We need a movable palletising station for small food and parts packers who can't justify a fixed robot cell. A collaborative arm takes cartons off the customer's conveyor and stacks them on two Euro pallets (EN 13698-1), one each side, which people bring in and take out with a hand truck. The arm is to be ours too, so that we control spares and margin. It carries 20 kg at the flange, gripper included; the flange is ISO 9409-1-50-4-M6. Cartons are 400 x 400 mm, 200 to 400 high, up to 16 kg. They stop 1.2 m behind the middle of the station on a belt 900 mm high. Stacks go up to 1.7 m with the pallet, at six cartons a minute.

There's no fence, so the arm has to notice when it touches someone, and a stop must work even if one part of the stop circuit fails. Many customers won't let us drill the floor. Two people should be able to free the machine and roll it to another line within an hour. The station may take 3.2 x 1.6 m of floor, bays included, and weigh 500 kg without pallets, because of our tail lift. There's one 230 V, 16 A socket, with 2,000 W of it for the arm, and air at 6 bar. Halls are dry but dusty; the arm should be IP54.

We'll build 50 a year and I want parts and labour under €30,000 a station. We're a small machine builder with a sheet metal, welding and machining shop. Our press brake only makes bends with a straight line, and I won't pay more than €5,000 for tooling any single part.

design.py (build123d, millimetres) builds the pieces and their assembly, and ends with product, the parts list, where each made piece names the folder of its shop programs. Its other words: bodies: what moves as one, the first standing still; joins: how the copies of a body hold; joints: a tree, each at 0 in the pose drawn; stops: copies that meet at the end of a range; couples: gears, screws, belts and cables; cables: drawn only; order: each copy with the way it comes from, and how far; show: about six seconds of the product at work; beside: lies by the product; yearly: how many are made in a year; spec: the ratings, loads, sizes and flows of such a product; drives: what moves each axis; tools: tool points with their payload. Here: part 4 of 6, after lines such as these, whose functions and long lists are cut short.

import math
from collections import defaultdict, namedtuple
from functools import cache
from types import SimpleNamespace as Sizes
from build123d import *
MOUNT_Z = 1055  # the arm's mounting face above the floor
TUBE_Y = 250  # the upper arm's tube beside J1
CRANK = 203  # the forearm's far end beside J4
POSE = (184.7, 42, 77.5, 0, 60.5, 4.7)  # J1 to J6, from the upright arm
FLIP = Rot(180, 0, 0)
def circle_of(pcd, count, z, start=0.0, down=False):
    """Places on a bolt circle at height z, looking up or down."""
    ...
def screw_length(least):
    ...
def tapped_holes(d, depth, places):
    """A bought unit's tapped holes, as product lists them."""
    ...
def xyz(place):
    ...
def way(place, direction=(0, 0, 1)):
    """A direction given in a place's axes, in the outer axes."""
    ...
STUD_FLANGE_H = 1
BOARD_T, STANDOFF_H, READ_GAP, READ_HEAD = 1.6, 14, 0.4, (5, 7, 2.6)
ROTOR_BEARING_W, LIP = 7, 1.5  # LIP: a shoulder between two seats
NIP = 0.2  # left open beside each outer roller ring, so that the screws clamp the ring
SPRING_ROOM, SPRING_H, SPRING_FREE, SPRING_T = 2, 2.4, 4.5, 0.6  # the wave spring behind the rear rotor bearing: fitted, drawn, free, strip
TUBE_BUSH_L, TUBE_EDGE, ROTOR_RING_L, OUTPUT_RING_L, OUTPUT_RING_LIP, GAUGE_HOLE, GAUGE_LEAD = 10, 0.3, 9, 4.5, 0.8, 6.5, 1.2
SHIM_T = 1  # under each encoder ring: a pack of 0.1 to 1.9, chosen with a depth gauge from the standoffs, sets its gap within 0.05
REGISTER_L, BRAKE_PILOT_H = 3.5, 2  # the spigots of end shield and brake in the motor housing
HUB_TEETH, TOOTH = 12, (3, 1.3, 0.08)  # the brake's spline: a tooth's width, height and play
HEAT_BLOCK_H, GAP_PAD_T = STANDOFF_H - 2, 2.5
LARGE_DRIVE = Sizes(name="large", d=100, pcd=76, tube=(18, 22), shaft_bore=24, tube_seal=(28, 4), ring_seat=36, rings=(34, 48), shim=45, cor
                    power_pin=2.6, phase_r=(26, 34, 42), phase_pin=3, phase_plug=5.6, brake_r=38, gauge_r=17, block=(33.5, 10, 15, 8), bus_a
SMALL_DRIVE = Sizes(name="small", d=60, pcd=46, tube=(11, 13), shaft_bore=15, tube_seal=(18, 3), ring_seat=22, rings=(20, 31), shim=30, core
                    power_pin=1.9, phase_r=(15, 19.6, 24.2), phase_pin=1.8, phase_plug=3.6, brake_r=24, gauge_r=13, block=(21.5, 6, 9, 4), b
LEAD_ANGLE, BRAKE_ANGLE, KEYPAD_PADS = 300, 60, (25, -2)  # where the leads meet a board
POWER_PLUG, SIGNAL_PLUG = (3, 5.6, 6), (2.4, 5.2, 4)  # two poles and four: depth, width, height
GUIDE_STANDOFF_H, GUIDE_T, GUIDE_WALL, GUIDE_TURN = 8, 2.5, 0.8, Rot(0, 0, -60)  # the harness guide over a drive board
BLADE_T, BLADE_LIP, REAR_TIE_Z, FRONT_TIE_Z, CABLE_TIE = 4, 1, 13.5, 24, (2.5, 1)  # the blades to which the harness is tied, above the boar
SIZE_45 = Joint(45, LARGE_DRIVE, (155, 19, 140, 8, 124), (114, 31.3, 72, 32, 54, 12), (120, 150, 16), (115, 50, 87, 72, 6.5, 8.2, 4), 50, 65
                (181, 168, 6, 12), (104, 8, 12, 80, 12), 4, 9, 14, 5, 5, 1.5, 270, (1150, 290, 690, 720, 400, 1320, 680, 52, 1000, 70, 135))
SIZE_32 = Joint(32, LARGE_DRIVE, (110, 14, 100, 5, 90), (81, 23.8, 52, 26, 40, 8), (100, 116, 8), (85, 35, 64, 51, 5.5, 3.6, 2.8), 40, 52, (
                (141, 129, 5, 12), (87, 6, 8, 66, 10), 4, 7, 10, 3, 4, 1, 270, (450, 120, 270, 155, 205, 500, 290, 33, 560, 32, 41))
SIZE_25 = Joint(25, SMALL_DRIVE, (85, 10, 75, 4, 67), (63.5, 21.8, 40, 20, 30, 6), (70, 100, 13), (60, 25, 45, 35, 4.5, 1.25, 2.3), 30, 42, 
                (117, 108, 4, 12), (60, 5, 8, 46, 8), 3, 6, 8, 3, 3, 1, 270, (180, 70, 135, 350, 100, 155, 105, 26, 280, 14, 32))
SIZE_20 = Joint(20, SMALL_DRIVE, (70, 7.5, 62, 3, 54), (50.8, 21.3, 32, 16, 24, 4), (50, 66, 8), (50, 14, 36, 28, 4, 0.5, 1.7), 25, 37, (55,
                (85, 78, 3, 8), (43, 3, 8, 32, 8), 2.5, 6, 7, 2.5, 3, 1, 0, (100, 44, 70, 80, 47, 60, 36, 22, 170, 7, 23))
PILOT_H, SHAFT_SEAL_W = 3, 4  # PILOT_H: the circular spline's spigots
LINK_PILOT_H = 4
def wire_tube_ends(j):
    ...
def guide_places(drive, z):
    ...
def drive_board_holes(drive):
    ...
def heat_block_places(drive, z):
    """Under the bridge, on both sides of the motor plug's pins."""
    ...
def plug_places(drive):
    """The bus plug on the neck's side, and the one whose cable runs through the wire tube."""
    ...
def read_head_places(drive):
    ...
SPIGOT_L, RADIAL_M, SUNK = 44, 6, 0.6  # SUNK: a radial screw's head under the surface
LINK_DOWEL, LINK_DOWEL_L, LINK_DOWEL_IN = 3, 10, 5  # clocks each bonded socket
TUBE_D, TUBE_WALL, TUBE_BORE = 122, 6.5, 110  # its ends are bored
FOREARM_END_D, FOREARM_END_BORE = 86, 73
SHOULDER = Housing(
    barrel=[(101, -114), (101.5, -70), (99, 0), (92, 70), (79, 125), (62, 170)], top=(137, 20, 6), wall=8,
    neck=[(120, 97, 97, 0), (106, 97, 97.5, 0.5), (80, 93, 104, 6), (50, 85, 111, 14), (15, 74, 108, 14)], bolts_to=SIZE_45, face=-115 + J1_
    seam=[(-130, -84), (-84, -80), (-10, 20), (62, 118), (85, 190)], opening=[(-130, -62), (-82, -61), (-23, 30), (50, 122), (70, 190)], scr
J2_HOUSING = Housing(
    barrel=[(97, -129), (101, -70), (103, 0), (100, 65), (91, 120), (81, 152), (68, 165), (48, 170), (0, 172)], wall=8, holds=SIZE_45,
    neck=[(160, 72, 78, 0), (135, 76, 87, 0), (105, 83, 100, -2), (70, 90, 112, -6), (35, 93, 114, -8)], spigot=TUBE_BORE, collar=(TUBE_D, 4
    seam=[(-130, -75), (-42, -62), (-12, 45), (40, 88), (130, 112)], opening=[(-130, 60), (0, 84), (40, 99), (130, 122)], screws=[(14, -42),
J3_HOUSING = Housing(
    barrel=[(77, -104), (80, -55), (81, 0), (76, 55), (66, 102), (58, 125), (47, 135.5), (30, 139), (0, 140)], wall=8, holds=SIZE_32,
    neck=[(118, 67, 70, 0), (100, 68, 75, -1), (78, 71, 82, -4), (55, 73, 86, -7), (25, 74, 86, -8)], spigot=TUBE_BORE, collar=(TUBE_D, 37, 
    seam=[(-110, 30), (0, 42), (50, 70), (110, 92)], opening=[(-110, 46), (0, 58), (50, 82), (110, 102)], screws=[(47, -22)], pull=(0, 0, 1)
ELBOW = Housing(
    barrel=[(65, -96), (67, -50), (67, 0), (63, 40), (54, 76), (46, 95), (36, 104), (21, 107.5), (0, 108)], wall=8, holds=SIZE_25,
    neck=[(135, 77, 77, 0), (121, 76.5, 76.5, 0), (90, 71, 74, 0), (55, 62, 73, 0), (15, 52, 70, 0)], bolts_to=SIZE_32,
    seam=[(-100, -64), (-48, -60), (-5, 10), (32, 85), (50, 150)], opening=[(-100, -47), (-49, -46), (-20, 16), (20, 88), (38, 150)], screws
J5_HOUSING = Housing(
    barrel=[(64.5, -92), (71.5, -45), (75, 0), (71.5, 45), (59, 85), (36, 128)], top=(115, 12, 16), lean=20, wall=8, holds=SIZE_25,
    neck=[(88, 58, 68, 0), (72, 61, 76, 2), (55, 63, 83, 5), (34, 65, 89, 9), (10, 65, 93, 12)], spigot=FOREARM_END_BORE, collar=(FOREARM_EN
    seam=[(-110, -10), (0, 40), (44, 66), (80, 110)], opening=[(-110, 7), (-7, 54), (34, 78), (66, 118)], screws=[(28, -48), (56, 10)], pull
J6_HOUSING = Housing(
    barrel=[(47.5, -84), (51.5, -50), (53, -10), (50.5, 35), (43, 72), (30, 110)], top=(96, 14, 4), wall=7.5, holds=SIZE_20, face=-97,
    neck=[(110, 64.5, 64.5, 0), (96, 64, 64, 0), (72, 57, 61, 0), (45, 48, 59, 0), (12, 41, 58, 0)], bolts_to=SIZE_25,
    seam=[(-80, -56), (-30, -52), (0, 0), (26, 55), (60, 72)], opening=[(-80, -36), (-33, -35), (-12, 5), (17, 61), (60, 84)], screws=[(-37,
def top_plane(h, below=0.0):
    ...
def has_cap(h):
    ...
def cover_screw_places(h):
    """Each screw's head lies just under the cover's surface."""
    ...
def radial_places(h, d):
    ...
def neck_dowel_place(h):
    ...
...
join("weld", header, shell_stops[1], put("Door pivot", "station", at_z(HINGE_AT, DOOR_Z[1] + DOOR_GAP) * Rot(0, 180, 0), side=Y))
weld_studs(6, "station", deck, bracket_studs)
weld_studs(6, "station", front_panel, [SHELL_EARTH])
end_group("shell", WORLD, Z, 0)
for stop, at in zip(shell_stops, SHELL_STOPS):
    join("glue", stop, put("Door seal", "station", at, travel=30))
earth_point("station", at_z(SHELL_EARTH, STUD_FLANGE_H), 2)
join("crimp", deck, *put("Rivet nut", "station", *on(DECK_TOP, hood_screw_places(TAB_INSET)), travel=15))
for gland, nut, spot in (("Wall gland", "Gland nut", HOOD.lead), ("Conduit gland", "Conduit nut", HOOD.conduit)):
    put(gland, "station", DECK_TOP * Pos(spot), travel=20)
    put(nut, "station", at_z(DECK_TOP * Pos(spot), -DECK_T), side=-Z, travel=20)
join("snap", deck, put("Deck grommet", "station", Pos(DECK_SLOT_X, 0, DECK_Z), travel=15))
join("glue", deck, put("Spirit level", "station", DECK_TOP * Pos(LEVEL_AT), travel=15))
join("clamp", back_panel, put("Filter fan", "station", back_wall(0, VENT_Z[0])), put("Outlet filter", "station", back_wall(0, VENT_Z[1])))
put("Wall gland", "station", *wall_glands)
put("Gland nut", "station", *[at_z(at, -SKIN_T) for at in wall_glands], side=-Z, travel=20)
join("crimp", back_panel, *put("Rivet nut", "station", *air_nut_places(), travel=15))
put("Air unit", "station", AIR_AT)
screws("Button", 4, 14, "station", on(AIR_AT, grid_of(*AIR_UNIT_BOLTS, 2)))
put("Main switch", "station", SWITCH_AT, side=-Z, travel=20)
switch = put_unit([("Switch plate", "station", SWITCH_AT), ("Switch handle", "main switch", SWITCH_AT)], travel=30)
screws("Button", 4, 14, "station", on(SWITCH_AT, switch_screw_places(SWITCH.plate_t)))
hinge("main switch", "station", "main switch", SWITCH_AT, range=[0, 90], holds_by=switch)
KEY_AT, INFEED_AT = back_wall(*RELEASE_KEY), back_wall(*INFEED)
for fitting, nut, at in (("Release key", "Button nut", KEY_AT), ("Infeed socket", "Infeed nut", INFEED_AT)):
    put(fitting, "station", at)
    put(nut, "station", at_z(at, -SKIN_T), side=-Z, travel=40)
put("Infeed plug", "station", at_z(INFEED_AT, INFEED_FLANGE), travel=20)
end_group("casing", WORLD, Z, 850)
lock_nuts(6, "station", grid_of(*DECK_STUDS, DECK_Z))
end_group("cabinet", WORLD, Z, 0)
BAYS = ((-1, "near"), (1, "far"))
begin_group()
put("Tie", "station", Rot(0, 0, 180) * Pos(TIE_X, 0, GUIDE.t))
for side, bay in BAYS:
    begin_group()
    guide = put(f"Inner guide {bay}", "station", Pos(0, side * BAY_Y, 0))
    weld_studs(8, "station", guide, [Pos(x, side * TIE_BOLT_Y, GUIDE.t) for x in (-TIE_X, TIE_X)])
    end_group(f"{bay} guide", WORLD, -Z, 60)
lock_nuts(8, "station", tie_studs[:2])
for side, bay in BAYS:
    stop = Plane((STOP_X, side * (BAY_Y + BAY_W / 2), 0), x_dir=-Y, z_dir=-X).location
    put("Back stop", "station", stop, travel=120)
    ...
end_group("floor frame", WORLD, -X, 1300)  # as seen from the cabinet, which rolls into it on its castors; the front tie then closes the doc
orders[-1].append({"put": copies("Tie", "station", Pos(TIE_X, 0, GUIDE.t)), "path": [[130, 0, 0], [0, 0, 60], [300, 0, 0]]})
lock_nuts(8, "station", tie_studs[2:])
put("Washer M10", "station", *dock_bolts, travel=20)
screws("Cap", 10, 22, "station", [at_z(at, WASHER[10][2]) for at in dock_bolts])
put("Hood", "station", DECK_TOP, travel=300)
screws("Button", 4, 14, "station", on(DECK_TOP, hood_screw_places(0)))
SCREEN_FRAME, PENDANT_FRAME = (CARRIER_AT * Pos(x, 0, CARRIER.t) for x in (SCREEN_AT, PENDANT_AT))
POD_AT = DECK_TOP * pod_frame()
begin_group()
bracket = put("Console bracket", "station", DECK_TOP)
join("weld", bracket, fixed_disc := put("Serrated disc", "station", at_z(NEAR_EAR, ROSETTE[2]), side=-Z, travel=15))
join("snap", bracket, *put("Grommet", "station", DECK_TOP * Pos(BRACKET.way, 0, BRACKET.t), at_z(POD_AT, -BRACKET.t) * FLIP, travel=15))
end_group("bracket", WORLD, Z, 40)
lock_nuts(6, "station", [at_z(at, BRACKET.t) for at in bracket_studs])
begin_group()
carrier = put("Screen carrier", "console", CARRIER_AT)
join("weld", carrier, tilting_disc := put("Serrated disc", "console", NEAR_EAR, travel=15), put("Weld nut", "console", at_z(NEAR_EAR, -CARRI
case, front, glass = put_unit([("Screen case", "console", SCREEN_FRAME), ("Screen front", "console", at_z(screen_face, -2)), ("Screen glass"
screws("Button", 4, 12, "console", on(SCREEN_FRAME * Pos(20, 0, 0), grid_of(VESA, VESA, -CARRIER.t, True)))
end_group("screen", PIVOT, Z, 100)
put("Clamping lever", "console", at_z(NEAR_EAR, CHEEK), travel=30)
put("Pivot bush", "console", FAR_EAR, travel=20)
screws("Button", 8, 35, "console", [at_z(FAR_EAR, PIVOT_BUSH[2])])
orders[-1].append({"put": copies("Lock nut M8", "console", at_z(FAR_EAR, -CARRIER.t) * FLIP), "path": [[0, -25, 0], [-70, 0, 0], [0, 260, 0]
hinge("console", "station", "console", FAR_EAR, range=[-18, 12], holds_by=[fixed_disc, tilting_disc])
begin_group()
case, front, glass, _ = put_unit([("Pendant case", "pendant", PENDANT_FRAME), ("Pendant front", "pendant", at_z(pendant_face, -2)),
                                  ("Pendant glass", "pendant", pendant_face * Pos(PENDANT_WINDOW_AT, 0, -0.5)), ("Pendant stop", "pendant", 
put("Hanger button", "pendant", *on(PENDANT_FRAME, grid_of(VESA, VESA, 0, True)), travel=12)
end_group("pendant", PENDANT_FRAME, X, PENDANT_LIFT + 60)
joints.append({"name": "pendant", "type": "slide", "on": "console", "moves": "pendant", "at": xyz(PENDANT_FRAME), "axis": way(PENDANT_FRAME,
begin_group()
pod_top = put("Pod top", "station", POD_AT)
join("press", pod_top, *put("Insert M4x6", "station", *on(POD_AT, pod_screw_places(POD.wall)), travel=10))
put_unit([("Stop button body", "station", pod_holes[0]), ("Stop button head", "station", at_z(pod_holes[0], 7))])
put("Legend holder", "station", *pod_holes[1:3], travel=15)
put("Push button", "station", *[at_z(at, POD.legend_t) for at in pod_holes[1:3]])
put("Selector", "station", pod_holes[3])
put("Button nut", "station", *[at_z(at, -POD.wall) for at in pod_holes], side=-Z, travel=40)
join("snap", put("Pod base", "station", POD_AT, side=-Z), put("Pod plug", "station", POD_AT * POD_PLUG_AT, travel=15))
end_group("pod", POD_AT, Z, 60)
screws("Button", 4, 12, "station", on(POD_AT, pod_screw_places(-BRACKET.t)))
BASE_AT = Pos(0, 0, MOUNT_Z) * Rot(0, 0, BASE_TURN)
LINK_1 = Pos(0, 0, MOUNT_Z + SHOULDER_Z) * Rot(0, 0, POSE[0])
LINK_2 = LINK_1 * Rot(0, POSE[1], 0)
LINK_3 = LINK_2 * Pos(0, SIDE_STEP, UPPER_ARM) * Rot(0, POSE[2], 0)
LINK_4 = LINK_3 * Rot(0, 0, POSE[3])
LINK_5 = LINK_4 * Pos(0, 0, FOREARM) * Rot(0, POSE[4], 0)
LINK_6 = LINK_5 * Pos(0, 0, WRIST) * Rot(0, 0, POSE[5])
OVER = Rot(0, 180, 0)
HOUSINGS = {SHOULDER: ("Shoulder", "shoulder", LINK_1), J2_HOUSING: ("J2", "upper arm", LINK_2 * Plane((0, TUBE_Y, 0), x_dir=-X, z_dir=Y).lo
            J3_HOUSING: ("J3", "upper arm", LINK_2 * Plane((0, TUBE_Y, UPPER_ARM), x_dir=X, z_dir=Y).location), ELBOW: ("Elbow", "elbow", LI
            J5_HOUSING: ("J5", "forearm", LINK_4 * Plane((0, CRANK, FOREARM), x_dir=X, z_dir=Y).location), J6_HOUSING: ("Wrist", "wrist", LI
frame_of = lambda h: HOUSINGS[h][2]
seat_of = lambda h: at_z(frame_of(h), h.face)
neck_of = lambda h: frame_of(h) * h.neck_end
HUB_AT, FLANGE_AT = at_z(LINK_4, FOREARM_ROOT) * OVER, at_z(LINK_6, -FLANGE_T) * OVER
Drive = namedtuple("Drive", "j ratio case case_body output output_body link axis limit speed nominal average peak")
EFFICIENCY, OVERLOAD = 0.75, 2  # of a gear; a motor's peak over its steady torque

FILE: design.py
AXES = {"J1": Drive(SIZE_45, 120, BASE_AT * J1_FRAME, "station", seat_of(SHOULDER) * FLIP, "shoulder", LINK_1, Z, 360, 100, 523, 806, 1070),
        "J2": Drive(SIZE_45, 160, seat_of(J2_HOUSING), "upper arm", neck_of(SHOULDER), "shoulder", LINK_2, Y, 125, 80, 523, 819, 1147),
        "J3": Drive(SIZE_32, 120, seat_of(J3_HOUSING), "upper arm", neck_of(ELBOW), "elbow", LINK_3, Y, 160, 100, 178, 281, 459),
        "J4": Drive(SIZE_25, 100, seat_of(ELBOW), "elbow", HUB_AT, "forearm", LINK_4, Z, 360, 180, 87, 140, 204),
        "J5": Drive(SIZE_25, 100, seat_of(J5_HOUSING), "forearm", neck_of(J6_HOUSING), "wrist", LINK_5, Y, 360, 180, 87, 140, 204),
        "J6": Drive(SIZE_20, 100, seat_of(J6_HOUSING), "wrist", FLANGE_AT, "flange", LINK_6, Z, 360, 180, 52, 64, 107)}
CHAIN = ["station", "shoulder", "upper arm", "elbow", "forearm", "wrist", "flange"]


def rear_tie(a):
    """On the drive board's top, with y toward the plug whose strands run through the wire tube."""
    return at_z(a.case, a.j.z_board + BOARD_T) * Rot(0, 0, 120)


def front_tie(a):
    """On the output's pilot, with -y toward the hole for the gauges' lead."""
    return at_z(a.output, -LINK_PILOT_H) * Rot(0, 0, a.j.gauge_angle + 90)


def tie_harness(a, blade, body, at):
    orders[-1].append({"put": (tie := copies(f"Cable tie {a.j.drive.name}", body, at)), "in_place": "tied"})
    join("tie", *tie, blade)


def cartridge(axis):
    """Builds one joint's cartridge aside, slides it into its housing's mouth and screws it there."""
    a, number = AXES[axis], int(axis[1])
    j, case, fixed, out, moving, rotor = a.j, a.case, a.case_body, a.output, a.output_body, f"{axis} rotor"
    n, gear, drive, reach = j.size, f"{j.size} to {a.ratio}", j.drive.name, j.z_board
    rotor_bearing = lambda z: [(f"Rotor bearing {n} inner", rotor, at_z(case, z)), (f"Rotor bearing {n} outer", fixed, at_z(case, z))]
    begin_group()
    flange = put(f"Output flange {n}", moving, out)
    join("press", flange, *put(f"Dowel {j.dowel}", moving, *on(out, j.dowel_places(2 * j.dowel) + j.sensor_dowel_places(j.z_sensor - j.dowel - 1, False)), travel=15))
    put_unit([(f"Roller bearing {n} inner", moving, at_z(out, j.z_roller)), (f"Roller bearing {n} outer", fixed, at_z(case, j.z_roller))])
    begin_group()
    join("glue", put(f"Torque sensor {n}", moving, out), put(f"Gauge bridge {n}", moving, out, side=-Z))
    end_group(f"{axis} sensor", out, Z, 40)
    screws("Cap", j.link_m, j.rim_screw, moving, on(out, j.rim_places(j.rim_seat)))
    put(f"Gear housing {n}", fixed, case)
    o_ring(j.roller_d, j.cord, fixed, at_z(case, j.z_mouth - NIP + j.gland_depth / 2), -Z)
    put(f"Clamp ring {n}", fixed, case, side=-Z, travel=30)
    screws("Cap", 3, screw_length(j.z_mouth - j.z_clamp + 5), fixed, on(case, j.clamp_places(j.z_clamp)))
    join("press", f"Clamp ring {n}-{len(places[f'Clamp ring {n}'])}", put(f"Output seal {n}", fixed, at_z(case, j.z_clamp), side=-Z, travel=30))
    cup = put(f"Flexspline {gear}", moving, out, travel=80)
    screws("Cap", j.cup_m, j.cup_screw, moving, on(out, j.cup_places(j.z_cup + j.boss_t)))
    o_ring(j.pilot, j.cord, fixed, at_z(case, j.z_spline - j.gland_depth / 2))
    put(f"Circular spline {gear}", fixed, case)
    o_ring(j.pilot, j.cord, fixed, at_z(case, j.z_shield + j.gland_depth / 2))
    begin_group()
    shaft = put(f"Rotor shaft {n}", rotor, case)
    magnets = put(f"Motor rotor {n}", rotor, case, travel=130)
    _, front_ring = put_unit(rotor_bearing(j.z_front), -Z)
    join("glue", shield := put(f"End shield {n}", fixed, case, side=-Z), front_ring)
    join("press", shield, put(f"Shaft seal {n}", fixed, at_z(case, j.z_front - LIP - SHAFT_SEAL_W), side=-Z))
    wave = put(f"Wave generator {gear}", rotor, case, side=-Z)
    screws("Cap", j.hub_m, j.hub_screw, rotor, on(case, j.hub_places(j.web_z)))
    end_group(f"{axis} rotor", case, Z, 60)
    begin_group()
    housing = put(f"Motor housing {n}", fixed, case)
    stack, _ = put_unit([(f"Stator stack {n}", fixed, case), (f"Stator windings {n}", fixed, case)], -Z, 100)
    end_group(f"{axis} stator", case, Z, 130)
    join("press", housing, shield)
    screws("Cap", j.spline_m, j.spline_screw, fixed, on(case, j.spline_places(j.z_motor + j.ear_t)))
    rear_ring, _ = put_unit(rotor_bearing(j.z_rear))
    put(f"Wave spring {n}", fixed, at_z(case, j.z_brake - BRAKE_PILOT_H - (SPRING_ROOM + SPRING_H) / 2))
    brake_hub = put(f"Brake hub {n}", rotor, case)
    brake, _ = put_unit([(f"Brake magnet {n}", fixed, case), (f"Brake disc {n}", rotor, case)])
    screws("Cap", 3, j.brake_screw, fixed, on(case, j.brake_places(j.z_back - 4)))
    bush = put(f"Tube bush {drive}", rotor, at_z(case, j.z_shaft_end - j.drive.tube_seal[1] - TUBE_BUSH_L), travel=25)
    join("press", shaft, put(f"Tube seal {drive}", rotor, at_z(case, j.z_shaft_end) * FLIP, side=-Z, travel=15))
    put(f"Rotor shim {drive}", rotor, at_z(case, j.z_rotor_shim), travel=20)
    join("glue", shaft, magnets, rear_ring, brake_hub, bush, put(f"Rotor ring {drive}", rotor, at_z(case, j.z_rings)))  # both rings stop on shims, which set their gap to the heads
    tube = put(f"Wire tube {n}", moving, out, travel=reach)
    put(f"Output shim {drive}", moving, at_z(out, wire_tube_ends(j)[1]), travel=20)
    join("glue", tube, flange, put(f"Output ring {drive}", moving, at_z(out, j.z_rings)))
    if axis == "J6":
        join("glue", flange, put("Cable bush", moving, at_z(out, -LINK_PILOT_H), side=-Z, travel=15))
    else:
        join("glue", flange, post := put(f"Harness post {drive}", moving, front_tie(a) * OVER, travel=15))
    join("glue", housing, stack)
    for at in on(case, heat_block_places(j.drive, j.z_back)):
        join("glue", put(f"Heat block {drive}", fixed, at, travel=20), brake, put(f"Gap pad {drive}", fixed, at_z(at, HEAT_BLOCK_H), travel=10))
    put("Board standoff", fixed, *on(case, j.board_places(j.z_back)), travel=20)
    begin_group()
    board_at, top = at_z(case, j.z_board), at_z(case, j.z_board + BOARD_T)
    board = put(f"Drive board {drive}", fixed, board_at)
    join("solder", board, *put("Read head", fixed, *on(board_at, read_head_places(j.drive)), side=-Z), *put(f"Bus plug {drive}", fixed, *on(board_at, plug_places(j.drive))))
    signal_places = [Pos(j.drive.gauge_r, 0, 0)] + [Pos(*KEYPAD_PADS, 0)] * (axis == "J6")
    join("solder", board, put(f"Motor plug {drive}", fixed, top * Rot(0, 0, LEAD_ANGLE), travel=15),
         put("Power plug", fixed, top * Rot(0, 0, BRAKE_ANGLE) * Pos(j.drive.brake_r, 0, 0), travel=15), *[put("Signal plug", fixed, top * at, travel=15) for at in signal_places])
    end_group(f"{axis} board", case, Z, 30)
    # A pin through the board's bore into the wire tube, which has the same bore, centres the read heads while the board is screwed down
    screws("Button", 3, 6, fixed, on(board_at, drive_board_holes(j.drive)[2:]))
    put("Guide standoff", fixed, *on(top, guide_places(j.drive, 0)), travel=20)
    guide = put(f"Harness guide {drive}", fixed, top, travel=30)
    screws("Button", 3, 6, fixed, on(top, guide_places(j.drive, GUIDE_STANDOFF_H + GUIDE_T)))
    end_group(f"{axis} cartridge", case, -Z, reach + 50)
    screws("Cap", j.mount_m, j.mount_screw, fixed, on(case, j.mount_places(j.z_clamp)))
    tie_harness(a, guide, fixed, at_z(top, REAR_TIE_Z) * GUIDE_TURN)
    if axis != "J6":
        tie_harness(a, post, moving, at_z(front_tie(a) * OVER, FRONT_TIE_Z))

    drawn = POSE[number - 1] - 180 * (number == 1)  # J1's zero looks at the conveyor
    hinge(axis, CHAIN[number - 1], CHAIN[number], a.link, a.axis, range=[round(-a.limit - drawn, 1), round(a.limit - drawn, 1)])
    hinge(rotor, fixed, rotor, a.link, a.axis)
    joints[-1]["at"] = joints[-2]["at"] = xyz(case)
    couples.append({"follows": rotor, "drive": axis, "ratio": a.ratio if fixed == CHAIN[number] else -a.ratio, "between": [wave, cup], "unit": True})
    steady = j.torque * a.ratio * EFFICIENCY  # the lesser of what the motor gives and what the gear bears is the drive's rating
    drives.append({"joint": axis, "by": [stack, magnets], "rated": int(min(steady, a.average)), "peak": int(min(OVERLOAD * steady, a.peak)), "speed": a.speed, "brake": True})


def link_screws(axis, way_out=None):
    a = AXES[axis]
    screws("Cap", a.j.link_m, a.j.link_screw, a.output_body, on(a.output, a.j.link_places(-a.j.link_t)), way_out)


def housing_with_band(h):
    name, body, frame = HOUSINGS[h]
    join("glue", put(f"{name} housing", body, frame), put(f"{name} band", body, neck_of(h), travel=30))


def link_dowel(work, body, at):
    join("press", work, put(f"Dowel {LINK_DOWEL}", body, at_z(at, -LINK_DOWEL_IN), travel=12))


def housing_with_cartridge(h, side, travel):
    name, body, frame = HOUSINGS[h]
    begin_group()
    link_dowel(put(f"{name} housing", body, frame), body, frame * neck_dowel_place(h))
    cartridge(name)
    end_group(f"{name} joint", frame, side, travel)


def radial_screws(h):
    name, body, frame = HOUSINGS[h]
    screws("Sunk", RADIAL_M, 14, body, on(frame, radial_places(h, h.collar[0] - 2 * SUNK)))


begin_group()
put("Base", "station", BASE_AT)
earth_screw(BASE_AT * BASE_EARTH, Vector(way(BASE_AT, X)) * SIZE_45.mount_pcd / 2, -80 * Z)
cartridge("J1")
put("Base socket", "station", BASE_AT * SOCKET_AT)
put("Base lid", "station", at_z(BASE_AT, 0.2), side=-Z)

screws("Sunk", 4, 10, "station", on(BASE_AT, circle_of(LID_PCD, 4, 0.2, 45, True)))
end_group("J1 joint", WORLD, Z, 50)
screws("Cap", BASE_M, 30, "station", on(BASE_AT, circle_of(BASE_PCD, 4, SCALLOP.floor)))
put("Base plug", "station", BASE_AT * SOCKET_AT)
begin_group()
housing_with_band(SHOULDER)
end_group("shoulder", LINK_1, Z, 80)
link_screws("J1", lambda at: [Vector(-at.position.X, -at.position.Y, 30), 300 * Z])
housing_with_cartridge(J2_HOUSING, Z, 50)
link_screws("J2")
# The upper arm's two sockets and the forearm's far one are bonded for good with a retaining compound, as no cartridge lies behind them; the dowels clock them
join("glue", put("Upper arm tube", "upper arm", neck_of(J2_HOUSING)), "J2 housing-1", "J3 housing-1")
radial_screws(J2_HOUSING)
housing_with_cartridge(J3_HOUSING, -Y, 70)
radial_screws(J3_HOUSING)
begin_group()
housing_with_band(ELBOW)
end_group("elbow", frame_of(ELBOW), -Y, 50)
link_screws("J3")
cartridge("J4")
link_dowel(put("Forearm hub", "forearm", HUB_AT, side=-Z), "forearm", HUB_AT * HUB_DOWEL_AT)
link_screws("J4")
o_ring(HUB_SEAL.bore, HUB_SEAL.cord, "forearm", at_z(HUB_AT, HUB_SEAL.z), -Z)
join("glue", put("Forearm", "forearm", LINK_4), "J5 housing-1")
screws("Sunk", RADIAL_M, 16, "forearm", on(LINK_4 * FOREARM_ROOT_END, hub_screw_places(2 * (ROOT_R - SUNK))))
housing_with_cartridge(J5_HOUSING, -Y, 70)
radial_screws(J5_HOUSING)
begin_group()
housing_with_band(J6_HOUSING)
end_group("wrist", frame_of(J6_HOUSING), -Y, 50)
link_screws("J5")
cartridge("J6")
begin_group()
tool_flange = put("Tool flange", "flange", FLANGE_AT)
IO_AT = at_z(FLANGE_AT, IO_ROOM.spacer - IO_ROOM.depth)
put("Board spacer", "flange", *on(FLANGE_AT, io_screw_places(-IO_ROOM.depth)), travel=30)
join("glue", tool_flange, put("Gap pad flange", "flange", FLANGE_AT * io_pad_place(-IO_ROOM.depth), travel=30))
begin_group()
join("solder", put("Flange board", "flange", IO_AT), put("Harness plug", "flange", IO_AT * Pos(-HARNESS_PLUG_R, 0, BOARD_T), travel=15),
     put("Power plug", "flange", IO_AT * Rot(0, 0, LIGHT.angle) * Pos(LIGHT_PLUG_R, 0, BOARD_T), travel=15))
end_group("flange board", IO_AT, Z, 40)
screws("Cap", 2.5, 8, "flange", on(IO_AT, io_screw_places(BOARD_T)))
join("clamp", tool_flange, put("Harness clamp", "flange", FLANGE_AT * Pos(-HARNESS_CLAMP.r, 0, -IO_ROOM.channel_depth), travel=20))
put("Tool socket", "flange", *on(FLANGE_AT, TOOL_SOCKETS), travel=15)
put("Socket cap", "flange", FLANGE_AT * TOOL_SOCKETS[1], travel=15)
join("glue", tool_flange, put("Flange plug", "flange", at_z(FLANGE_AT, ISO_DEPTH - FLANGE_T), side=-Z, travel=15))
LIGHT_AT = at_z(FLANGE_AT, FLANGE_SKIRT)
begin_group()
light_ring = put("Light ring", "flange", LIGHT_AT)
join("glue", light_ring, put("Light strip", "flange", LIGHT_AT, side=-Z, travel=15), put("Wrist seal", "flange", at_z(LIGHT_AT, LIGHT.high), travel=15))
end_group("light", LIGHT_AT, Z, 20)
join("glue", tool_flange, light_ring)
end_group("tool flange", FLANGE_AT, -Z, 40)
link_screws("J6")

for h, (name, body, frame) in HOUSINGS.items():
    orders[-1].append({"put": (gasket := copies(f"{name} gasket", body, frame)), "in_place": "wound"})
    join("glue", f"{name} housing-1", *gasket)
    begin_group()
    cover = put(f"{name} cover", body, frame)
    if has_cap(h):
        join("glue", cover, put(f"{name} cap", body, frame))
    elif h is J6_HOUSING:
        keys = frame * top_plane(h, 1).location
        join("glue", put("Key foil", body, keys), cover, put("Keypad", body, at_z(keys, 0.4)))
    end_group(f"{name} cover", frame, Vector(h.pull), 160)
    screws("Sunk", 3, 8, body, on(frame, cover_screw_places(h)))
    for half in [neck_of(h) * Rot(0, 0, turn) for turn in (0, 180)] if h.collar else []:
        put(f"{name} collar", body, half, side=X, travel=80)
        for at, length in collar_screws(h):
            screws("Sunk", 3, length, body, [half * at])

# ---------------------------------------------------------------- gripper
GRIPPER = at_z(LINK_6, GRIP_H) * FLIP
begin_group()
hub = put("Gripper hub", "flange", GRIPPER)
leg_ends = [GRIPPER * at_z(at, 4) * FLIP for at in FEET]
join("press", hub, *put("Insert M6x10", "flange", *leg_ends, travel=15))
join("glue", hub, *put("Port cartridge", "flange", *on(GRIPPER, PORTS), travel=18), put("Dowel 6", "flange", GRIPPER * circle_of(ISO_PCD, 1, GRIP_H - 6, 180)[0], travel=15))
EJECTOR_AT = at_z(GRIPPER, GRIP_H - HUB_H)
join("glue", hub, put("Ejector bush", "flange", EJECTOR_AT, side=-Z, travel=15))
end_group("gripper hub", GRIPPER, -Z, 30)
put("Limiter sleeve", "flange", *on(GRIPPER, iso_places(GRIP_H - LIMITER[2], False)), side=-Z, travel=HUB_H + 5)
screws("Cap", 6, 22, "flange", on(GRIPPER, iso_places(GRIP_H - LIMITER[2] - LIMITER_HEAD[1])))
put("Ejector", "flange", EJECTOR_AT, side=-Z, travel=20)
put("Tool plug", "flange", TOOL_PLUG_AT := FLANGE_AT * TOOL_SOCKETS[0], travel=15)
for foot in FEET:
    put("Leg shoe left" if hand_of(foot) > 0 else "Leg shoe right", "flange", GRIPPER * foot, side=-Z, travel=30)
begin_group()
put("Gripper rim", "flange", GRIPPER)
put("Gripper plate", "flange", GRIPPER)
for x, y in CUPS:
    put_unit([("Cup stem", "flange", GRIPPER * Pos(x, y, 0)), ("Suction cup", "flange", GRIPPER * Pos(x, y, 0))], -Z, 30)
put("Cup fitting", "flange", *[GRIPPER * Pos(x, y, PLATE_T) for x, y in CUPS], travel=20)
end_group("cup plate", GRIPPER, -Z, 40)
put("Limiter sleeve", "flange", *[GRIPPER * at_z(at, -PLATE_T) for at in FEET], side=-Z, travel=20)
screws("Button", 6, 25, "flange", [GRIPPER * at_z(at, -PLATE_T - LIMITER_HEAD[1]) * FLIP for at in FEET])
screws("Button", 5, 20, "flange", [GRIPPER * at_z(at, 4) for at in shoe_screw_places()])
lock_nuts(5, "flange", [GRIPPER * at_z(at, -PLATE_T) * FLIP for at in shoe_screw_places()])
TOOL_POINT = at_z(GRIPPER, -RIM_FLOOR - STEM_HEX - CUP_H)

# ---------------------------------------------------------------- conduit holders: body, place, and the link's diameter there
HOLDERS = [("upper arm", LINK_2 * Pos(0, TUBE_Y, 222) * Rot(0, 0, 180), TUBE_D), ("upper arm", LINK_2 * Pos(0, TUBE_Y, 676) * Rot(0, 0, 165), TUBE_D),
           ("forearm", LINK_4 * Pos(0, 0, 116) * Rot(0, 0, 180), 2 * ROOT_R), ("forearm", LINK_4 * Pos(0, CRANK, 585) * Rot(0, 0, 180), FOREARM_END_D)]
holder_rings = [at * Pos(d / 2 + HOLDER_RISE, 0, 0) for _, at, d in HOLDERS]
for (body, at, d), ring, link in zip(HOLDERS, holder_rings, ["Upper arm tube-1"] * 2 + ["Forearm-1"] * 2):
    saddle, *_ = put_unit([(f"Conduit holder {d:.0f}", body, at), ("Holder latch", body, ring)] + [("Conduit end", body, ring)] * (ring is holder_rings[-1]), X)
    orders[-1].append({"put": (strap := copies(f"Strap {d:.0f}", body, at)), "in_place": "wound"})
    join("tie", strap[0], link, saddle)
UNION_AT = Plane((-1215, -290, 1790), z_dir=(-0.8, -0.05, -0.6)).location  # where the coiled hose joins the conduit's
put("Hose union", "forearm", UNION_AT, travel=20)

pallets = put("Pallet", "station", *[Pos(STOP_X + 6 + PALLET[0] / 2, side * (BAY_Y + BAY_W / 2), 0) for side, _ in BAYS], side=X, travel=1400)


# ================================================================ cables and hoses
BLACK_CORD, GREY_CORD, ORANGE_CORD, EARTH, BLUE_HOSE = "black rubber", "grey plastic", "#e06a1a plastic", "#8fb82a plastic", "#1565d8 plastic"


def laid_along(d, finish, through):
    """through: body, point, and the direction there if it is fixed."""
    cables.append({"d": d, "finish": finish, "through": [[body, *([round(v, 3) for v in vector] for vector in vectors)] for body, *vectors in through]})


def rounded_way(radius, *runs):
    """Straight between its corners and bent round them. Each run: a body, a frame, and corners in that frame."""
    corners = [(body, (frame * Pos(p)).position) for body, frame, points in runs for p in points]
    legs = [b - a for (_, a), (_, b) in zip(corners, corners[1:])]
    through = [(*corners[0], legs[0].normalized())]
    for k, (body, corner) in enumerate(corners[1:-1]):
        come, go = legs[k].normalized(), legs[k + 1].normalized()
        half = math.radians(come.get_angle(go)) / 2
        trim = min(radius * math.tan(half), legs[k].length / (2 if k else 1), legs[k + 1].length / (2 if k + 2 < len(legs) else 1))
        arc = [(corner - come * trim, come), (corner + (go - come).normalized() * trim * math.tan(half / 2), (come + go).normalized()), (corner + go * trim, go)] if half > 0.01 else [(corner, go)]
        through += [(body, *spot) for spot in arc if (spot[0] - through[-1][1]).length > 0.3]
    if (corners[-1][1] - through[-1][1]).length > 0.3:
        through.append((*corners[-1], legs[-1].normalized()))
    return through


def cable(d, finish, *runs, bend=4):
    """bend: its radius, in diameters."""
    laid_along(d, finish, rounded_way(bend * d, *runs))


# ---------------------------------------------------------------- in the arm
BEND, WAVES = 3.3, 7  # the tightest radius, in diameters; the legs of the slack in a wire tube


def plug_side(axis, *more):
    """From the side of a drive board's first plug, out toward the neck; more: further corners, each as its distance out and up from the plug's side."""
    a = AXES[axis]
    r, z = a.j.drive.plug_r + a.j.drive.plug[0] / 2, a.j.z_board + BOARD_T + a.j.drive.plug[2] * 0.6
    return [(a.case_body, a.case, [(0, r, z), *((0, r + out, z + up) for out, up in more)])]


def slack(a, aside=0.0):
    """Down a wire tube from side to side, which gives the length for a full turn each way; as drawn, it twists from the rear tie's bearing to the front one's."""
    drive, rear, front = a.j.drive, rear_tie(a), front_tie(a)
    twist = math.degrees(math.atan2(*way(rear.inverse() * front, X)[1::-1]))
    sides, first, last = [-drive.tie_off, *(drive.wave * (-1) ** k for k in range(WAVES - 1)), drive.tie_off * (a.output_body != "flange")], -8, 8 - a.j.z_board
    return [(a.case_body if 2 * k < WAVES else a.output_body, rear * Rot(0, 0, twist * k / WAVES), [(0, y - aside, first + (last - first) * k / WAVES)]) for k, y in enumerate(sides)]


def wire_tube(axis):
    """From the top of a drive board's second plug, over to the rear tie, and down the wire tube to the front tie."""
    a = AXES[axis]
    drive = a.j.drive
    over, off = REAR_TIE_Z + CABLE_TIE[0] / 2 + BEND * drive.core, drive.tie_off
    front = [(a.output_body, front_tie(a), [(0, off, -FRONT_TIE_Z - CABLE_TIE[0] - BEND * drive.core)])] * (axis != "J6")
    return [(a.case_body, rear_tie(a), [(0, drive.plug_r, drive.plug[2]), (0, drive.plug_r, over), (0, -off, over)]), *slack(a), *front]


def harness(core, pitches, *runs):
    """Plus, the signal strand and minus, side by side along each run's x; at both ends they spread to their plugs' pitches."""
    corners, across = [], Vector(way(runs[0][1], X))
    for body, frame, points in runs:
        across = max((Vector(way(frame, side)) for side in (X, -X)), key=across.dot)
        corners += [(body, (frame * Pos(p)).position, across) for p in points]
    spread = [pitches[0]] * 2 + [core] * (len(corners) - 4) + [pitches[1]] * 2
    for k, colour in ((-1, ORANGE_CORD), (0, GREY_CORD), (1, ORANGE_CORD)):
        cable(core, colour, *[(body, WORLD, [point + across * k * pitch]) for (body, point, across), pitch in zip(corners, spread)], bend=BEND)


def backward(runs):
    return [(body, frame, points[::-1]) for body, frame, points in runs[::-1]]


def inside(h, *points):
    return HOUSINGS[h][1], frame_of(h), [(0, y, z) for y, z in points]


IO_TOP = IO_ROOM.spacer + BOARD_T - IO_ROOM.depth
FOREARM_WAY = "forearm", LINK_4, [(0, y, z) for z, y, _ in FOREARM_ROWS[2:-1]]
LARGE, SMALL = LARGE_DRIVE.plug[1], SMALL_DRIVE.plug[1]
harness(LARGE_DRIVE.core, (LARGE_DRIVE.core, LARGE), ("station", BASE_AT * SOCKET_AT * Rot(0, 0, 90), [(0, 0, -22), (0, 0, -39)]), *backward(plug_side("J1", (14, 0))))
harness(LARGE_DRIVE.core, (LARGE, LARGE), *wire_tube("J1"), inside(SHOULDER, (0, 0)), *backward(wire_tube("J2")))
harness(LARGE_DRIVE.core, (LARGE, LARGE), *plug_side("J2", (26, 0)), inside(J2_HOUSING, (120, 0), (250, 0)), inside(J3_HOUSING, (200, 0), (104, 0)), *backward(plug_side("J3", (14, 0))))
harness(LARGE_DRIVE.core, (LARGE, SMALL), *wire_tube("J3"), inside(ELBOW, (70, 0)), *backward(plug_side("J4", (14, 0))))
harness(SMALL_DRIVE.core, (SMALL, SMALL), *wire_tube("J4"), FOREARM_WAY, inside(J5_HOUSING, (66, 0)), *backward(plug_side("J5", (14, 0))))
harness(SMALL_DRIVE.core, (SMALL, SMALL), *wire_tube("J5"), inside(J6_HOUSING, (56, 0)), *backward(plug_side("J6", (12, 0))))
CHANNEL_Z = SMALL_DRIVE.core / 2 - IO_ROOM.channel_depth
harness(SMALL_DRIVE.core, (SMALL, SMALL_DRIVE.core), *wire_tube("J6"), ("flange", FLANGE_AT * Rot(0, 0, 90), [(0, 0, CHANNEL_Z), (0, HARNESS_PLUG_R - HARNESS_PLUG[0] / 2, CHANNEL_Z)]))

for a in AXES.values():
    j, drive, fixed = a.j, a.j.drive, a.case_body
    top, out = j.z_board + BOARD_T, drive.phase_r[2] + 2 * BEND * j.lead
    r, z = j.stator_d / 2 - 3.5, j.z_rear - 2.5  # the windings' outer corner
    for k, (pin, y) in enumerate(zip(drive.phase_r[::-1], (0, j.lead, -j.lead))):  # three phases: out through the slot, and in a loop round the board's edge
        over = top + drive.plug[2] + (BEND + 0.9 * k) * j.lead
        cable(j.lead, BLACK_CORD, (fixed, a.case * Rot(0, 0, LEAD_ANGLE), [(r, y, z), (out, y, z + out - r), (out, y, over), (pin, 0, over), (pin, 0, top + drive.plug[2])]), bend=BEND)
    out, z, over = max(j.brake_d / 2 + 7, drive.brake_r + 14), j.z_back - 6, top + POWER_PLUG[2] + 7
    cable(2, "red plastic", (fixed, a.case * Rot(0, 0, BRAKE_ANGLE), [(j.brake_d / 2, 0, z), (out, 0, z), (out, 0, over), (drive.brake_r, 0, over), (drive.brake_r, 0, over - 7)]), bend=BEND)  # brake
    # Torque sensor: a loop before the output, then beside the middle strand, with its slack and under its rear tie
    hole, aside, over = j.gauge_lead_places(0)[0].position.length, (drive.core + GAUGE_LEAD) / 2, REAR_TIE_Z + 8
    lane, loop = (drive.tie_off - aside, -12) if a.output_body != "flange" else (-aside, -6)
    cable(GAUGE_LEAD, GREY_CORD, (a.output_body, front_tie(a), [(0, -hole, j.z_sensor - 2.3 + LINK_PILOT_H), (0, -hole, loop), (0, lane, loop)]), *backward(slack(a, aside)),
          (fixed, rear_tie(a), [(0, -drive.tie_off - aside, over)]), (fixed, at_z(a.case, top), [(drive.gauge_r, 0, over), (drive.gauge_r, 0, SIGNAL_PLUG[2])]), bend=3.5)
for socket in TOOL_SOCKETS:
    cable(1.6, GREY_CORD, ("flange", FLANGE_AT * socket, [(0, 0, -6), (0, 0, -12), (-IO_TOP - 7.5, 0, -12)]), bend=BEND)
cable(4, BLACK_CORD, ("flange", TOOL_PLUG_AT, [(0, 0, 26), (0, 0, 42)]), ("flange", EJECTOR_AT * GUARD_AT, [(0, 69.7, 12), (0, GUARD[1] / 2, 12)]))  # vacuum switch and release valve
LIGHT_WAY = [(43.7, FLANGE_SKIRT + 1), (43.7, 1.2 - LIGHT.under), (LIGHT_PLUG_R, 1.2 - LIGHT.under), (LIGHT_PLUG_R, IO_TOP + POWER_PLUG[2])]
for k, colour in ((-1, "red plastic"), (1, BLACK_CORD)):
    cable(0.8, colour, ("flange", FLANGE_AT * Rot(0, 0, LIGHT.angle), [(r, 0.42 * k, z) for r, z in LIGHT_WAY]), bend=BEND)  # light strip
for y, colour in ((-1, "red plastic"), (1, BLACK_CORD)):
    cable(1.2, colour, ("wrist", frame_of(J6_HOUSING) * top_plane(J6_HOUSING).location, [(0, y, -1), (0, y, -16)]),
          ("wrist", at_z(seat_of(J6_HOUSING), SIZE_20.z_board + BOARD_T) * Pos(KEYPAD_PADS), [(0, y, 22), (0, y, SIGNAL_PLUG[2])]))  # keypad

# ---------------------------------------------------------------- in the cabinet
CONTROLLER_TOP = ballast_top + CONTROLLER[2]
WAY_X = -POST_X  # the cable way behind the controller


def terminal(device, end, across=0, drop=35, out=30):
    """From a rail device's top (1) or bottom (-1) terminal, straight away from it."""
    x, (_, high, _) = RAIL_DEVICES[device]
    return [("station", RAIL_AT, [(x + across, end * high / 2, out), (x + across, end * (high / 2 + drop), out)])]


def controller(x, y, rise=45):
    return [("station", WORLD, [(x, y, CONTROLLER_TOP + rise), (x, y, CONTROLLER_TOP)])]


def via(*points):
    return [("station", WORLD, list(points))]


def from_floor(y, d):
    return via((-900, y, d / 2), (-640, y, d / 2))


def gland(spot, out, inward):
    """Through a gland in the back wall."""
    return [("station", back_wall(*spot), [(0, 0, out), (0, 0, -inward)])]


def lug(at, body="station", run=16, lift=STUD_FLANGE_H):
    """From a ring terminal's barrel, straight away from it."""
    return [(body, at_z(at, lift), [LUG_WIRE, Vector(LUG_WIRE) + run * X])]


SWITCH_FOOT, SWITCH_BACK = SWITCH.at[1] - SWITCH.body[0] / 2, SKIN_T + SWITCH.body[1] - LONG / 2
cable(11, BLACK_CORD, *from_floor(MAINS_GLAND[0], 11), *gland(MAINS_GLAND, 95, 52), *via((52 - LONG / 2, MAINS_GLAND[0], SWITCH_FOOT)))  # mains, 3 x 2.5 mm2
cable(3, EARTH, *via((SWITCH_BACK, -103, 700), (-280, -103, 700), (-280, 100, 502)), ("station", RAIL_AT, [(-185, -118, 45), (17, -118, 10)]),
      *backward(terminal("Terminal block", -1, 14, 70, 10)))  # its earth core, from the main switch's earth terminal
cable(3, EARTH, *terminal("Terminal block", 1, 14, 40, 10), *backward(lug(PANEL_EARTH_AT, lift=0)))
cable(3, EARTH, *terminal("Terminal block", 1, 4, 94, 28), *via((-60, 120, 742)), *backward(lug(FRAME_EARTH, run=40)))
cable(3, EARTH, *terminal("Terminal block", 1, 20, 94, 32), *via((200, 60, 742), (200, -230, 742)), *backward(lug(SHELL_EARTH, run=32)))
cable(3, EARTH, *lug(SHELL_EARTH * Rot(0, 0, 180), run=20, lift=STUD_FLANGE_H + LUG_T), *via((310, -245, 590)), ("door", WORLD, [(240, -245, 590)]), *backward(lug(DOOR_EARTH, "door", 20)))
cable(3, EARTH, *terminal("Terminal block", -1, 30, 70, 16), *via((5, 150, CONTROLLER_TOP + LUG_WIRE[2])), *backward(lug(CONTROLLER_AT * CONTROLLER_EARTH, run=20, lift=0)))
cable(3, EARTH, *terminal("Terminal block", -1, 21, 75, 32), *backward(terminal("Power supply", -1, 18, 40.5, 32)))
cable(3, EARTH, ("station", BASE_AT * SOCKET_AT, [(4.5, 0, -22), (4.5, 0, -40)]), *backward(lug(BASE_AT * BASE_EARTH, run=10, lift=0)))  # the robot cable's earth core
cable(8, BLACK_CORD, *via((SWITCH_BACK, *SWITCH.at), (-187, *SWITCH.at)), *backward(terminal("Circuit breaker", 1, drop=56)))
cable(7, BLACK_CORD, *terminal("Circuit breaker", -1, -8, 40), *controller(-195, 110, 70))
cable(4, BLACK_CORD, *terminal("Circuit breaker", -1, 8, 45), *backward(terminal("Power supply", -1, 0, 26.5)))
cable(3, "red plastic", *terminal("Power supply", 1, 0, 25, 20), *backward(terminal("Terminal block", 1, -24, 59.5, 20)))
cable(3, "red plastic", *terminal("Terminal block", -1, -30, 45, 20), *backward(terminal("Safety relay", -1, 0, 23, 20)))
cable(5, GREY_CORD, *terminal("Safety relay", -1, 0, 40, 60), *controller(-81, 80, 65))  # the safe rail, there and back
cable(5, ORANGE_CORD, *terminal("Bus contactor", 1, 0, 35), *controller(50, 70, 232.5))  # the 48 V bus, there
cable(5, ORANGE_CORD, *terminal("Bus contactor", -1, 0, 45), *controller(50, 110, 67.5))  # and back
cable(4, GREY_CORD, *terminal("Safety relay", 1, 0, 30, 45), *backward(terminal("Bus contactor", 1, -14, 37.5, 45)))  # its coil and its two auxiliary contacts
cable(4, GREY_CORD, ("station", KEY_AT, [(0, 0, -34), (0, 0, -85)]), *via((-81, -60, 550)), *backward(terminal("Safety relay", -1, 0, 20, 72)))  # brake release
cable(5, GREY_CORD, *terminal("Signal terminals", 1, -30, 70, 28), *backward(terminal("Safety relay", 1, 0, 48, 60)))  # both stop channels and the reset
cable(8, GREY_CORD, *terminal("Signal terminals", -1, 0, 60, 24), *controller(125, 105, 67))  # inputs and outputs
INFEED_WAY = [(x, y, CONTROLLER_TOP + 3) for x, y in ((-230, INFEED[0]), (155, INFEED[0]))]
cable(6, GREY_CORD, ("station", INFEED_AT, [(0, 0, -12), (0, 0, -135)]), *via(*INFEED_WAY), *backward(terminal("Signal terminals", -1, 30, 124, 24)))
cable(6, BLACK_CORD, *via((-900, -160, 3), (-700, -160, 3)), ("station", INFEED_AT, [(0, 0, 95), (0, 0, INFEED_FLANGE + SENSOR_PLUG_L)]))  # from the conveyor
cable(5, GREY_CORD, *terminal("Terminal block", -1, -14, 60, 24), *controller(-39, 110, 67))
cable(6, GREY_CORD, ("station", AIR_AT, [(-45, 22, 30), (-45, 55, 30), (-45, 70, 90)]), *gland(VALVE_GLAND, 75, 90), *via((-300, 60, 708), (3, 60, 708)),
      *backward(terminal("Terminal block", 1, 28, 60, 20)), bend=3.5)  # solenoid valve
cable(3, GREY_CORD, *via((-LONG / 2 + 48, 58, VENT_Z[0]), (WAY_X, 58, VENT_Z[0]), (WAY_X, 58, 490), (-25, 58, 490)), *backward(terminal("Terminal block", -1, 0, 102, 24)))  # fan
for side, _ in BAYS:
    y = side * (BAY_Y + BAY_W / 2)
    cable(5, BLACK_CORD, *via((STOP_X - SENSOR_L - SENSOR_PLUG_L, y, GUIDE.high / 2), (-720, y, GUIDE.high / 2), (-720, side * 400, 2.5), (-600, side * 8, 30), (WAY_X, side * 8, 40), (WAY_X, side * 8, 505), (-245, side * 30, 505)),
          *via((-245, side * 30, CONTROLLER_TOP)), bend=5)  # pallet sensor
cable(11, BLACK_CORD, ("station", BASE_AT * SOCKET_AT, [(0, 0, 64)]), *via((*HOOD.lead, MOUNT_Z + 30)), *controller(*HOOD.lead))  # robot cable
pendant_way, pod_way, screen_way = (via((DECK_SLOT_X, y, DECK_Z + 27), (DECK_SLOT_X, y, 730)) for y, _ in DECK_WAYS)
SPARE = Sizes(at=(212, -176), radius=46, turns=10.5, pitch=7.2)  # 3 m of the pendant's cable lie loose under the hood, to be drawn out
spare = [("station", Pos(*SPARE.at, DECK_Z + 5 + k * SPARE.pitch / 4) * Rot(0, 0, -90 * k), [(-SPARE.radius, -SPARE.radius, 0)]) for k in range(int(4 * SPARE.turns))]
cable(7, BLACK_CORD, ("pendant", PENDANT_FRAME, [(60, 115, 13), (60, 185, 13)]), *via((362, -208, DECK_Z + 9)), *spare, *via((DECK_SLOT_X, DECK_WAYS[0][0], DECK_Z + 80)), *pendant_way,
      *controller(230, -70, 80), bend=6.6)
cable(6, BLACK_CORD, ("console", SCREEN_FRAME, [(40, -75, 25), (40, -125, 25)]), *via((340, 130, DECK_Z + 25)), *screen_way, *controller(230, 70, 80))
cable(6, BLACK_CORD, ("station", POD_AT, [(0, 0, POD.top - 34), (0, 0, -40)]), *via((BRACKET.way, 0, DECK_Z - 45), (BRACKET.way, 0, DECK_Z + 27)), *pod_way, *via((125, 0, 730)),
      *backward(terminal("Signal terminals", 1, 0, 82, 28)))  # stop button, keys, lamps and selector

# ---------------------------------------------------------------- air: the hose runs on inside the conduit, where it isn't drawn
CONDUIT_FOOT = Vector(*HOOD.conduit, DECK_Z + 8)
AIR_PORT_X = AIR_UNIT_BOLTS[0] / 2 + 8
cable(8, BLUE_HOSE, *from_floor(0, 8), ("station", AIR_AT, [(AIR_PORT_X + 47, 0, 90), (AIR_PORT_X + 47, 0, 26), (AIR_PORT_X, 0, 26)]))
cable(8, BLUE_HOSE, ("station", AIR_AT, [(-AIR_PORT_X, 0, 26), (-AIR_PORT_X - 36, 0, 26), (-AIR_PORT_X - 36, -120, 60)]), *gland(HOSE_GLAND, 75, 42),
      *via((-383, 240, 380), (-250, 255, 450), (50, 255, 600), CONDUIT_FOOT - 120 * Z, CONDUIT_FOOT))
rings = [(body, ring.position, Vector(way(ring))) for (body, _, _), ring in zip(HOLDERS, holder_rings)]
CONDUIT_END = rings[3][1] + HOLDER_W / 2 * rings[3][2]
# The conduit is fast at both ends and slides in the first three rings; its loop behind the hood is long enough for J1's half turn toward the far pallet
BASE_LOOP = rounded_way(3.3 * CONDUIT_D, *via(CONDUIT_FOOT, CONDUIT_FOOT + 187 * Z, (-135, 290, 1015), (-135, 350, 835), (80, 350, 835), (80, 190, 1110)), ("shoulder", WORLD, [(135, 20, 1305)]))
laid_along(CONDUIT_D, "black plastic", [*BASE_LOOP, ("upper arm", (108, -170, 1492)), *rings[:2], ("upper arm", (-465, -268, 2145)), ("elbow", (-550, -190, 2215)), ("forearm", (-632, -95, 2155)), rings[2],
                                        ("forearm", (-930, -180, 1935)), rings[3], ("forearm", CONDUIT_END, rings[3][2])])
COIL = Sizes(start=Vector(-1296, -238, 1600), end=Vector(-1290, -110, 1548), radius=25, turns=10)
coil_at = Plane(COIL.start, x_dir=(COIL.end - COIL.start).cross(Z), z_dir=COIL.end - COIL.start).location
coil = coil_at * Helix((COIL.end - COIL.start).length / COIL.turns, (COIL.end - COIL.start).length, COIL.radius)
laid_along(8, BLUE_HOSE, [("forearm", CONDUIT_END, rings[3][2]), ("forearm", CONDUIT_END + 7 * rings[3][2], rings[3][2]),
                          *(("forearm", at_z(UNION_AT, z).position, Vector(way(UNION_AT))) for z in (-20, 20)), ("forearm", (-1275, -245, 1700)),
                          *(("wrist", coil @ (k / (6 * COIL.turns)), coil % (k / (6 * COIL.turns))) for k in range(6 * COIL.turns + 1)),
                          ("flange", (-1280, -130, 1455)), ("flange", (EJECTOR_AT * Pos(-34, 0, -74)).position, Vector(way(EJECTOR_AT, X)))])
for port, (x, y) in zip(PORTS, CUPS):
    mouth, cup = port * Pos(0, 0, 1), Vector(x, y, PLATE_T + 22)
    shoulder = Vector(0.8 * x, 0.75 * y, mouth.position.Z - 45)
    laid_along(6, BLUE_HOSE, [("flange", (GRIPPER * mouth).position, Vector(way(GRIPPER * mouth))), ("flange", (GRIPPER * Pos(shoulder)).position), ("flange", (GRIPPER * Pos(cup)).position, Vector(way(GRIPPER, -Z)))])

# ================================================================ pieces
ARM_BLUE, SILVER, WHITE, BLACK, YELLOW = "#343c50 paint", "#c4c6c8 paint", "#ecebe6 paint", "#17141a paint", "#f5a81c paint"
ALU, ALU_HARD, ALU_CAST, STEEL, ALLOY_STEEL = "aluminium 6061-T6", "aluminium 7075-T6", "aluminium A356", "mild steel S235", "alloy steel 42CrMo4"
pieces = dict(fasteners)


def made(material, finish, *names, **more):
    pieces.update({name: {"folder": name.lower().replace(" ", "_").replace("-", "_"), "material": material, "finish": finish, **more} for name in names})


def bought(name, unit, material, finish, grams, **more):
    pieces[name] = {"bought": unit, "material": material, "finish": finish, "grams": grams, **more}


def shim_grams(bore, outside):
    return round(math.pi / 4 * (outside**2 - bore**2) * SHIM_T * 0.00785, 1)


def thread(d, pitch, z0, z1, male=True):
    return [{"male": male, "d": d, "pitch": pitch, "from": [0, 0, z0], "to": [0, 0, z1]}]


made(STEEL, YELLOW, "Tie", "Dock plate", "Back stop", *[f"{kind} guide {bay}" for kind in ("Inner", "Outer") for _, bay in BAYS])
made(STEEL, BLACK, "Chassis plate", "Post", "Long rail", "Cross rail", "Crush tube", "Plinth end", "Plinth side", "Plinth sill", "Ballast plate")
made(STEEL, WHITE, "Column plate", "Column", "Gusset", "Arm plate", "Front panel", "Back panel", "Side panel", "Door header", "Deck", "Door", "Door stop")
made(STEEL, BLACK, "Sill stop", folder="door_stop")
made(STEEL, "#8d8f92 paint", "Console bracket", "Screen carrier")
made("galvanised steel DX51D", "zinc steel", "Panel plate")
made("ABS", "#ecebe6 plastic", "Hood", "Gripper plate")
made("PA12", "#e9ebee paint", "Pod top")
made("PA12", "black plastic", "Pod base", "Gripper hub")
made("PA12", "#e8c31c paint", "Gripper rim", "Leg shoe left", "Leg shoe right")
made(ALU_CAST, SILVER, "Base")
made(ALU_CAST, ARM_BLUE, "Forearm", *[f"{name} housing" for name, _, _ in HOUSINGS.values()])
made("PA12", ARM_BLUE, *[f"{name} cover" for name, _, _ in HOUSINGS.values()], "J2 collar", "J3 collar", "J5 collar")
made("PA12", SILVER, "Shoulder cap")
made("resin", "#6b7383 plastic", "Keypad")
made("resin", "#3a2cf0 plastic", "Light ring")
made(ALU, "aluminium", "Upper arm tube", "Shoulder band", "Elbow band", "Wrist band", "Forearm hub", "Tool flange", "Base lid")
made("FR4", "green", "Drive board large", "Drive board small", "Flange board")
for j in (SIZE_45, SIZE_32, SIZE_25, SIZE_20):
    n, (spline_g, cup_g, wave_g, roller_g, stack_g, winding_g, rotor_g, bearing_g, brake_g, disc_g, hub_g) = j.size, j.grams
    made(ALU_HARD, "aluminium", f"Output flange {n}")
    made(ALU, "aluminium", f"End shield {n}", f"Motor housing {n}")
    made("stainless steel 304", "stainless steel", f"Wire tube {n}")
    made(ALLOY_STEEL, "blackened steel", f"Clamp ring {n}", f"Gear housing {n}")
    made(ALLOY_STEEL, "bright steel", f"Torque sensor {n}", f"Rotor shaft {n}")
    for ring, share in (("inner", 0.45), ("outer", 0.55)):
        bought(f"Roller bearing {n} {ring}", f"crossed roller bearing {j.roller_bore} x {j.roller_d} x {j.roller_w}", "bearing steel", "bright steel", round(roller_g * share))
        bought(f"Rotor bearing {n} {ring}", f"thin section bearing {j.journal} x {j.rotor_bearing} x {ROTOR_BEARING_W}, radial, sealed", "bearing steel", "bright steel", round(bearing_g * share))
    for a in [a for a in AXES.values() if a.j is j]:
        unit = f"strain wave reducer, high-torque cup component set {n}, {a.ratio} to 1, {a.nominal} N m nominal, {a.average} N m average, hollow wave generator"
        bought(f"Circular spline {n} to {a.ratio}", unit, "cast iron", "grey steel", spline_g)
        bought(f"Flexspline {n} to {a.ratio}", unit, "alloy steel", "bright steel", cup_g)
        bought(f"Wave generator {n} to {a.ratio}", unit, "bearing steel", "bright steel", wave_g)
    motor = f"frameless torque motor {j.stator_d} x {j.stack}, bore {j.rotor_bore}, {j.torque} N m, 48 V, wound for {2400 if j.drive is LARGE_DRIVE else 3400} rpm"
    bought(f"Stator stack {n}", motor, "laminated silicon steel", "steel", stack_g)
    bought(f"Stator windings {n}", motor, "copper, potted", "copper", winding_g)
    bought(f"Motor rotor {n}", motor, "steel ring with neodymium magnets", "nickel", rotor_g)
    brake = f"flat spring-applied brake {j.brake_torque} N m, 48 V, hollow, {j.brake_d} x {j.brake_l}"
    bought(f"Brake magnet {n}", brake, "steel", "zinc steel", brake_g, threads=tapped_holes(3, 7, j.board_places(j.z_back)))
    bought(f"Brake disc {n}", brake, "steel, faced with friction lining", "#6b4a2b plastic", disc_g)
    bought(f"Brake hub {n}", f"splined hub {j.brake_hub_d} for a flat brake, {HUB_TEETH} teeth, bore {j.drive.ring_seat} with two flats", "steel C45", "bright steel", hub_g)
    bought(f"Output seal {n}", f"machined lip seal {j.output_d} x {j.seal_d} x {j.seal_w}", "rubber NBR", "black rubber", round(j.seal_d / 22))
    bought(f"Shaft seal {n}", f"machined lip seal {j.journal + 4} x {j.rotor_bearing + 1} x {SHAFT_SEAL_W}", "rubber FKM", "#6b3a22 rubber", round(j.rotor_bearing / 22))
    bought(f"Gauge bridge {n}", f"strain gauge foil {j.rim_bore:.0f}, two full bridges with amplifier, 3.3 V", "polyimide", "#c8862a plastic", n / 40)
    bought(f"Wave spring {n}", f"bearing preload wave spring {j.rotor_bearing}, {SPRING_FREE} free, {round(2.4 * j.rotor_bearing, -1):.0f} N at {SPRING_ROOM}", "spring steel", "blackened steel", j.rotor_bearing / 50, flexible=True)
    pieces[f"Dowel {j.dowel}"] = {"bought": f"ISO2338 {j.dowel}x{screw_length(2 * j.dowel + 4)}"}
for drive in (LARGE_DRIVE, SMALL_DRIVE):
    bought(f"Rotor ring {drive.name}", f"incremental magnetic encoder ring {drive.rings[1]}", "steel", "black magnetic rim on steel", drive.rings[1] - 12)
    bought(f"Output ring {drive.name}", f"absolute magnetic encoder ring {drive.rings[0]}, 20 bit", "steel", "black magnetic rim on steel", drive.rings[0] / 2 - 6)
    bought(f"Bus plug {drive.name}", f"header with three keyed plugs: two poles of 48 V {drive.bus_amps} A, and three of 5 A for safe rail and field bus", "PA6", "#e9e4d0 plastic", drive.plug[0] - 4.5)
    bought(f"Tube bush {drive.name}", f"plain bush {drive.tube[1]} x {drive.shaft_bore} x {TUBE_BUSH_L}, steel with a PTFE lining", "steel", "tin", drive.shaft_bore / 5)
    bought(f"Motor plug {drive.name}", f"header with three keyed plugs, {drive.peak_amps} A", "PA6", "black plastic", drive.phase_plug - 2)
    bought(f"Rotor shim {drive.name}", f"shim rings DIN 988 {drive.ring_seat} x {drive.shim}, a pack of about {SHIM_T}", "steel", "bright steel", shim_grams(drive.ring_seat, drive.shim))
    bought(f"Output shim {drive.name}", f"shim rings {drive.tube[0]} x {drive.tube[1]}, a pack of about {SHIM_T}", "steel", "bright steel", shim_grams(*drive.tube))
    bought(f"Cable tie {drive.name}", f"cable tie {CABLE_TIE[0]} x {25 * drive.core:.0f}, cut off", "PA6", "white plastic", 0.2)
    made("PA12", "black plastic", f"Harness guide {drive.name}", f"Harness post {drive.name}")
    bought(f"Tube seal {drive.name}", f"machined lip seal {drive.tube[1]} x {drive.tube_seal[0]} x {drive.tube_seal[1]}", "rubber FKM", "#6b3a22 rubber", drive.tube_seal[0] / 25)
    bought(f"Gap pad {drive.name}", f"self-adhesive insulating thermal pad {drive.block[2]} x {drive.block[3]} x {GAP_PAD_T}, 6 W/mK", "silicone", "#c98f9a rubber", drive.block[2] / 20)
    made(ALU, "aluminium", f"Heat block {drive.name}")
bought("Cable bush", f"plain cable bush {SMALL_DRIVE.tube[0]} x 6", "PA6", "black plastic", 0.2)
bought("Harness clamp", f"cable clamping block for three cores of {SMALL_DRIVE.core}", "rubber EPDM", "black rubber", 1.2)
bought("Harness plug", "keyed plug and header, side entry: two poles of 48 V 5 A, and two for the field bus", "PA6", "#e9e4d0 plastic", 0.5)
bought("Power plug", "keyed plug and header, two poles, 2 A", "PA6", "#e9e4d0 plastic", 0.2)
bought("Signal plug", "keyed plug and header, four poles, 1 A", "PA6", "#e9e4d0 plastic", 0.15)
bought("Board spacer", f"spacer 2.7 x 5 x {IO_ROOM.spacer}", "PA6", "white plastic", 0.03)
bought("Gap pad flange", f"soft self-adhesive insulating thermal pad {IO_PAD.long} x {IO_PAD.wide} x {IO_PAD.t}, 6 W/mK", "silicone", "#c98f9a rubber", 1)
bought("Limiter sleeve", "flanged compression limiter 6.4 x 9 x 12, flange 13.5", "steel", "zinc steel", 4)
bought("Grommet", "grommet 16 for 4 mm sheet", "rubber EPDM", "black rubber", 1)
bought("Chassis grommet", "cable entry grommet 40 with strain relief, two ways, for 20 mm plate", "rubber EPDM", "black rubber", 32)
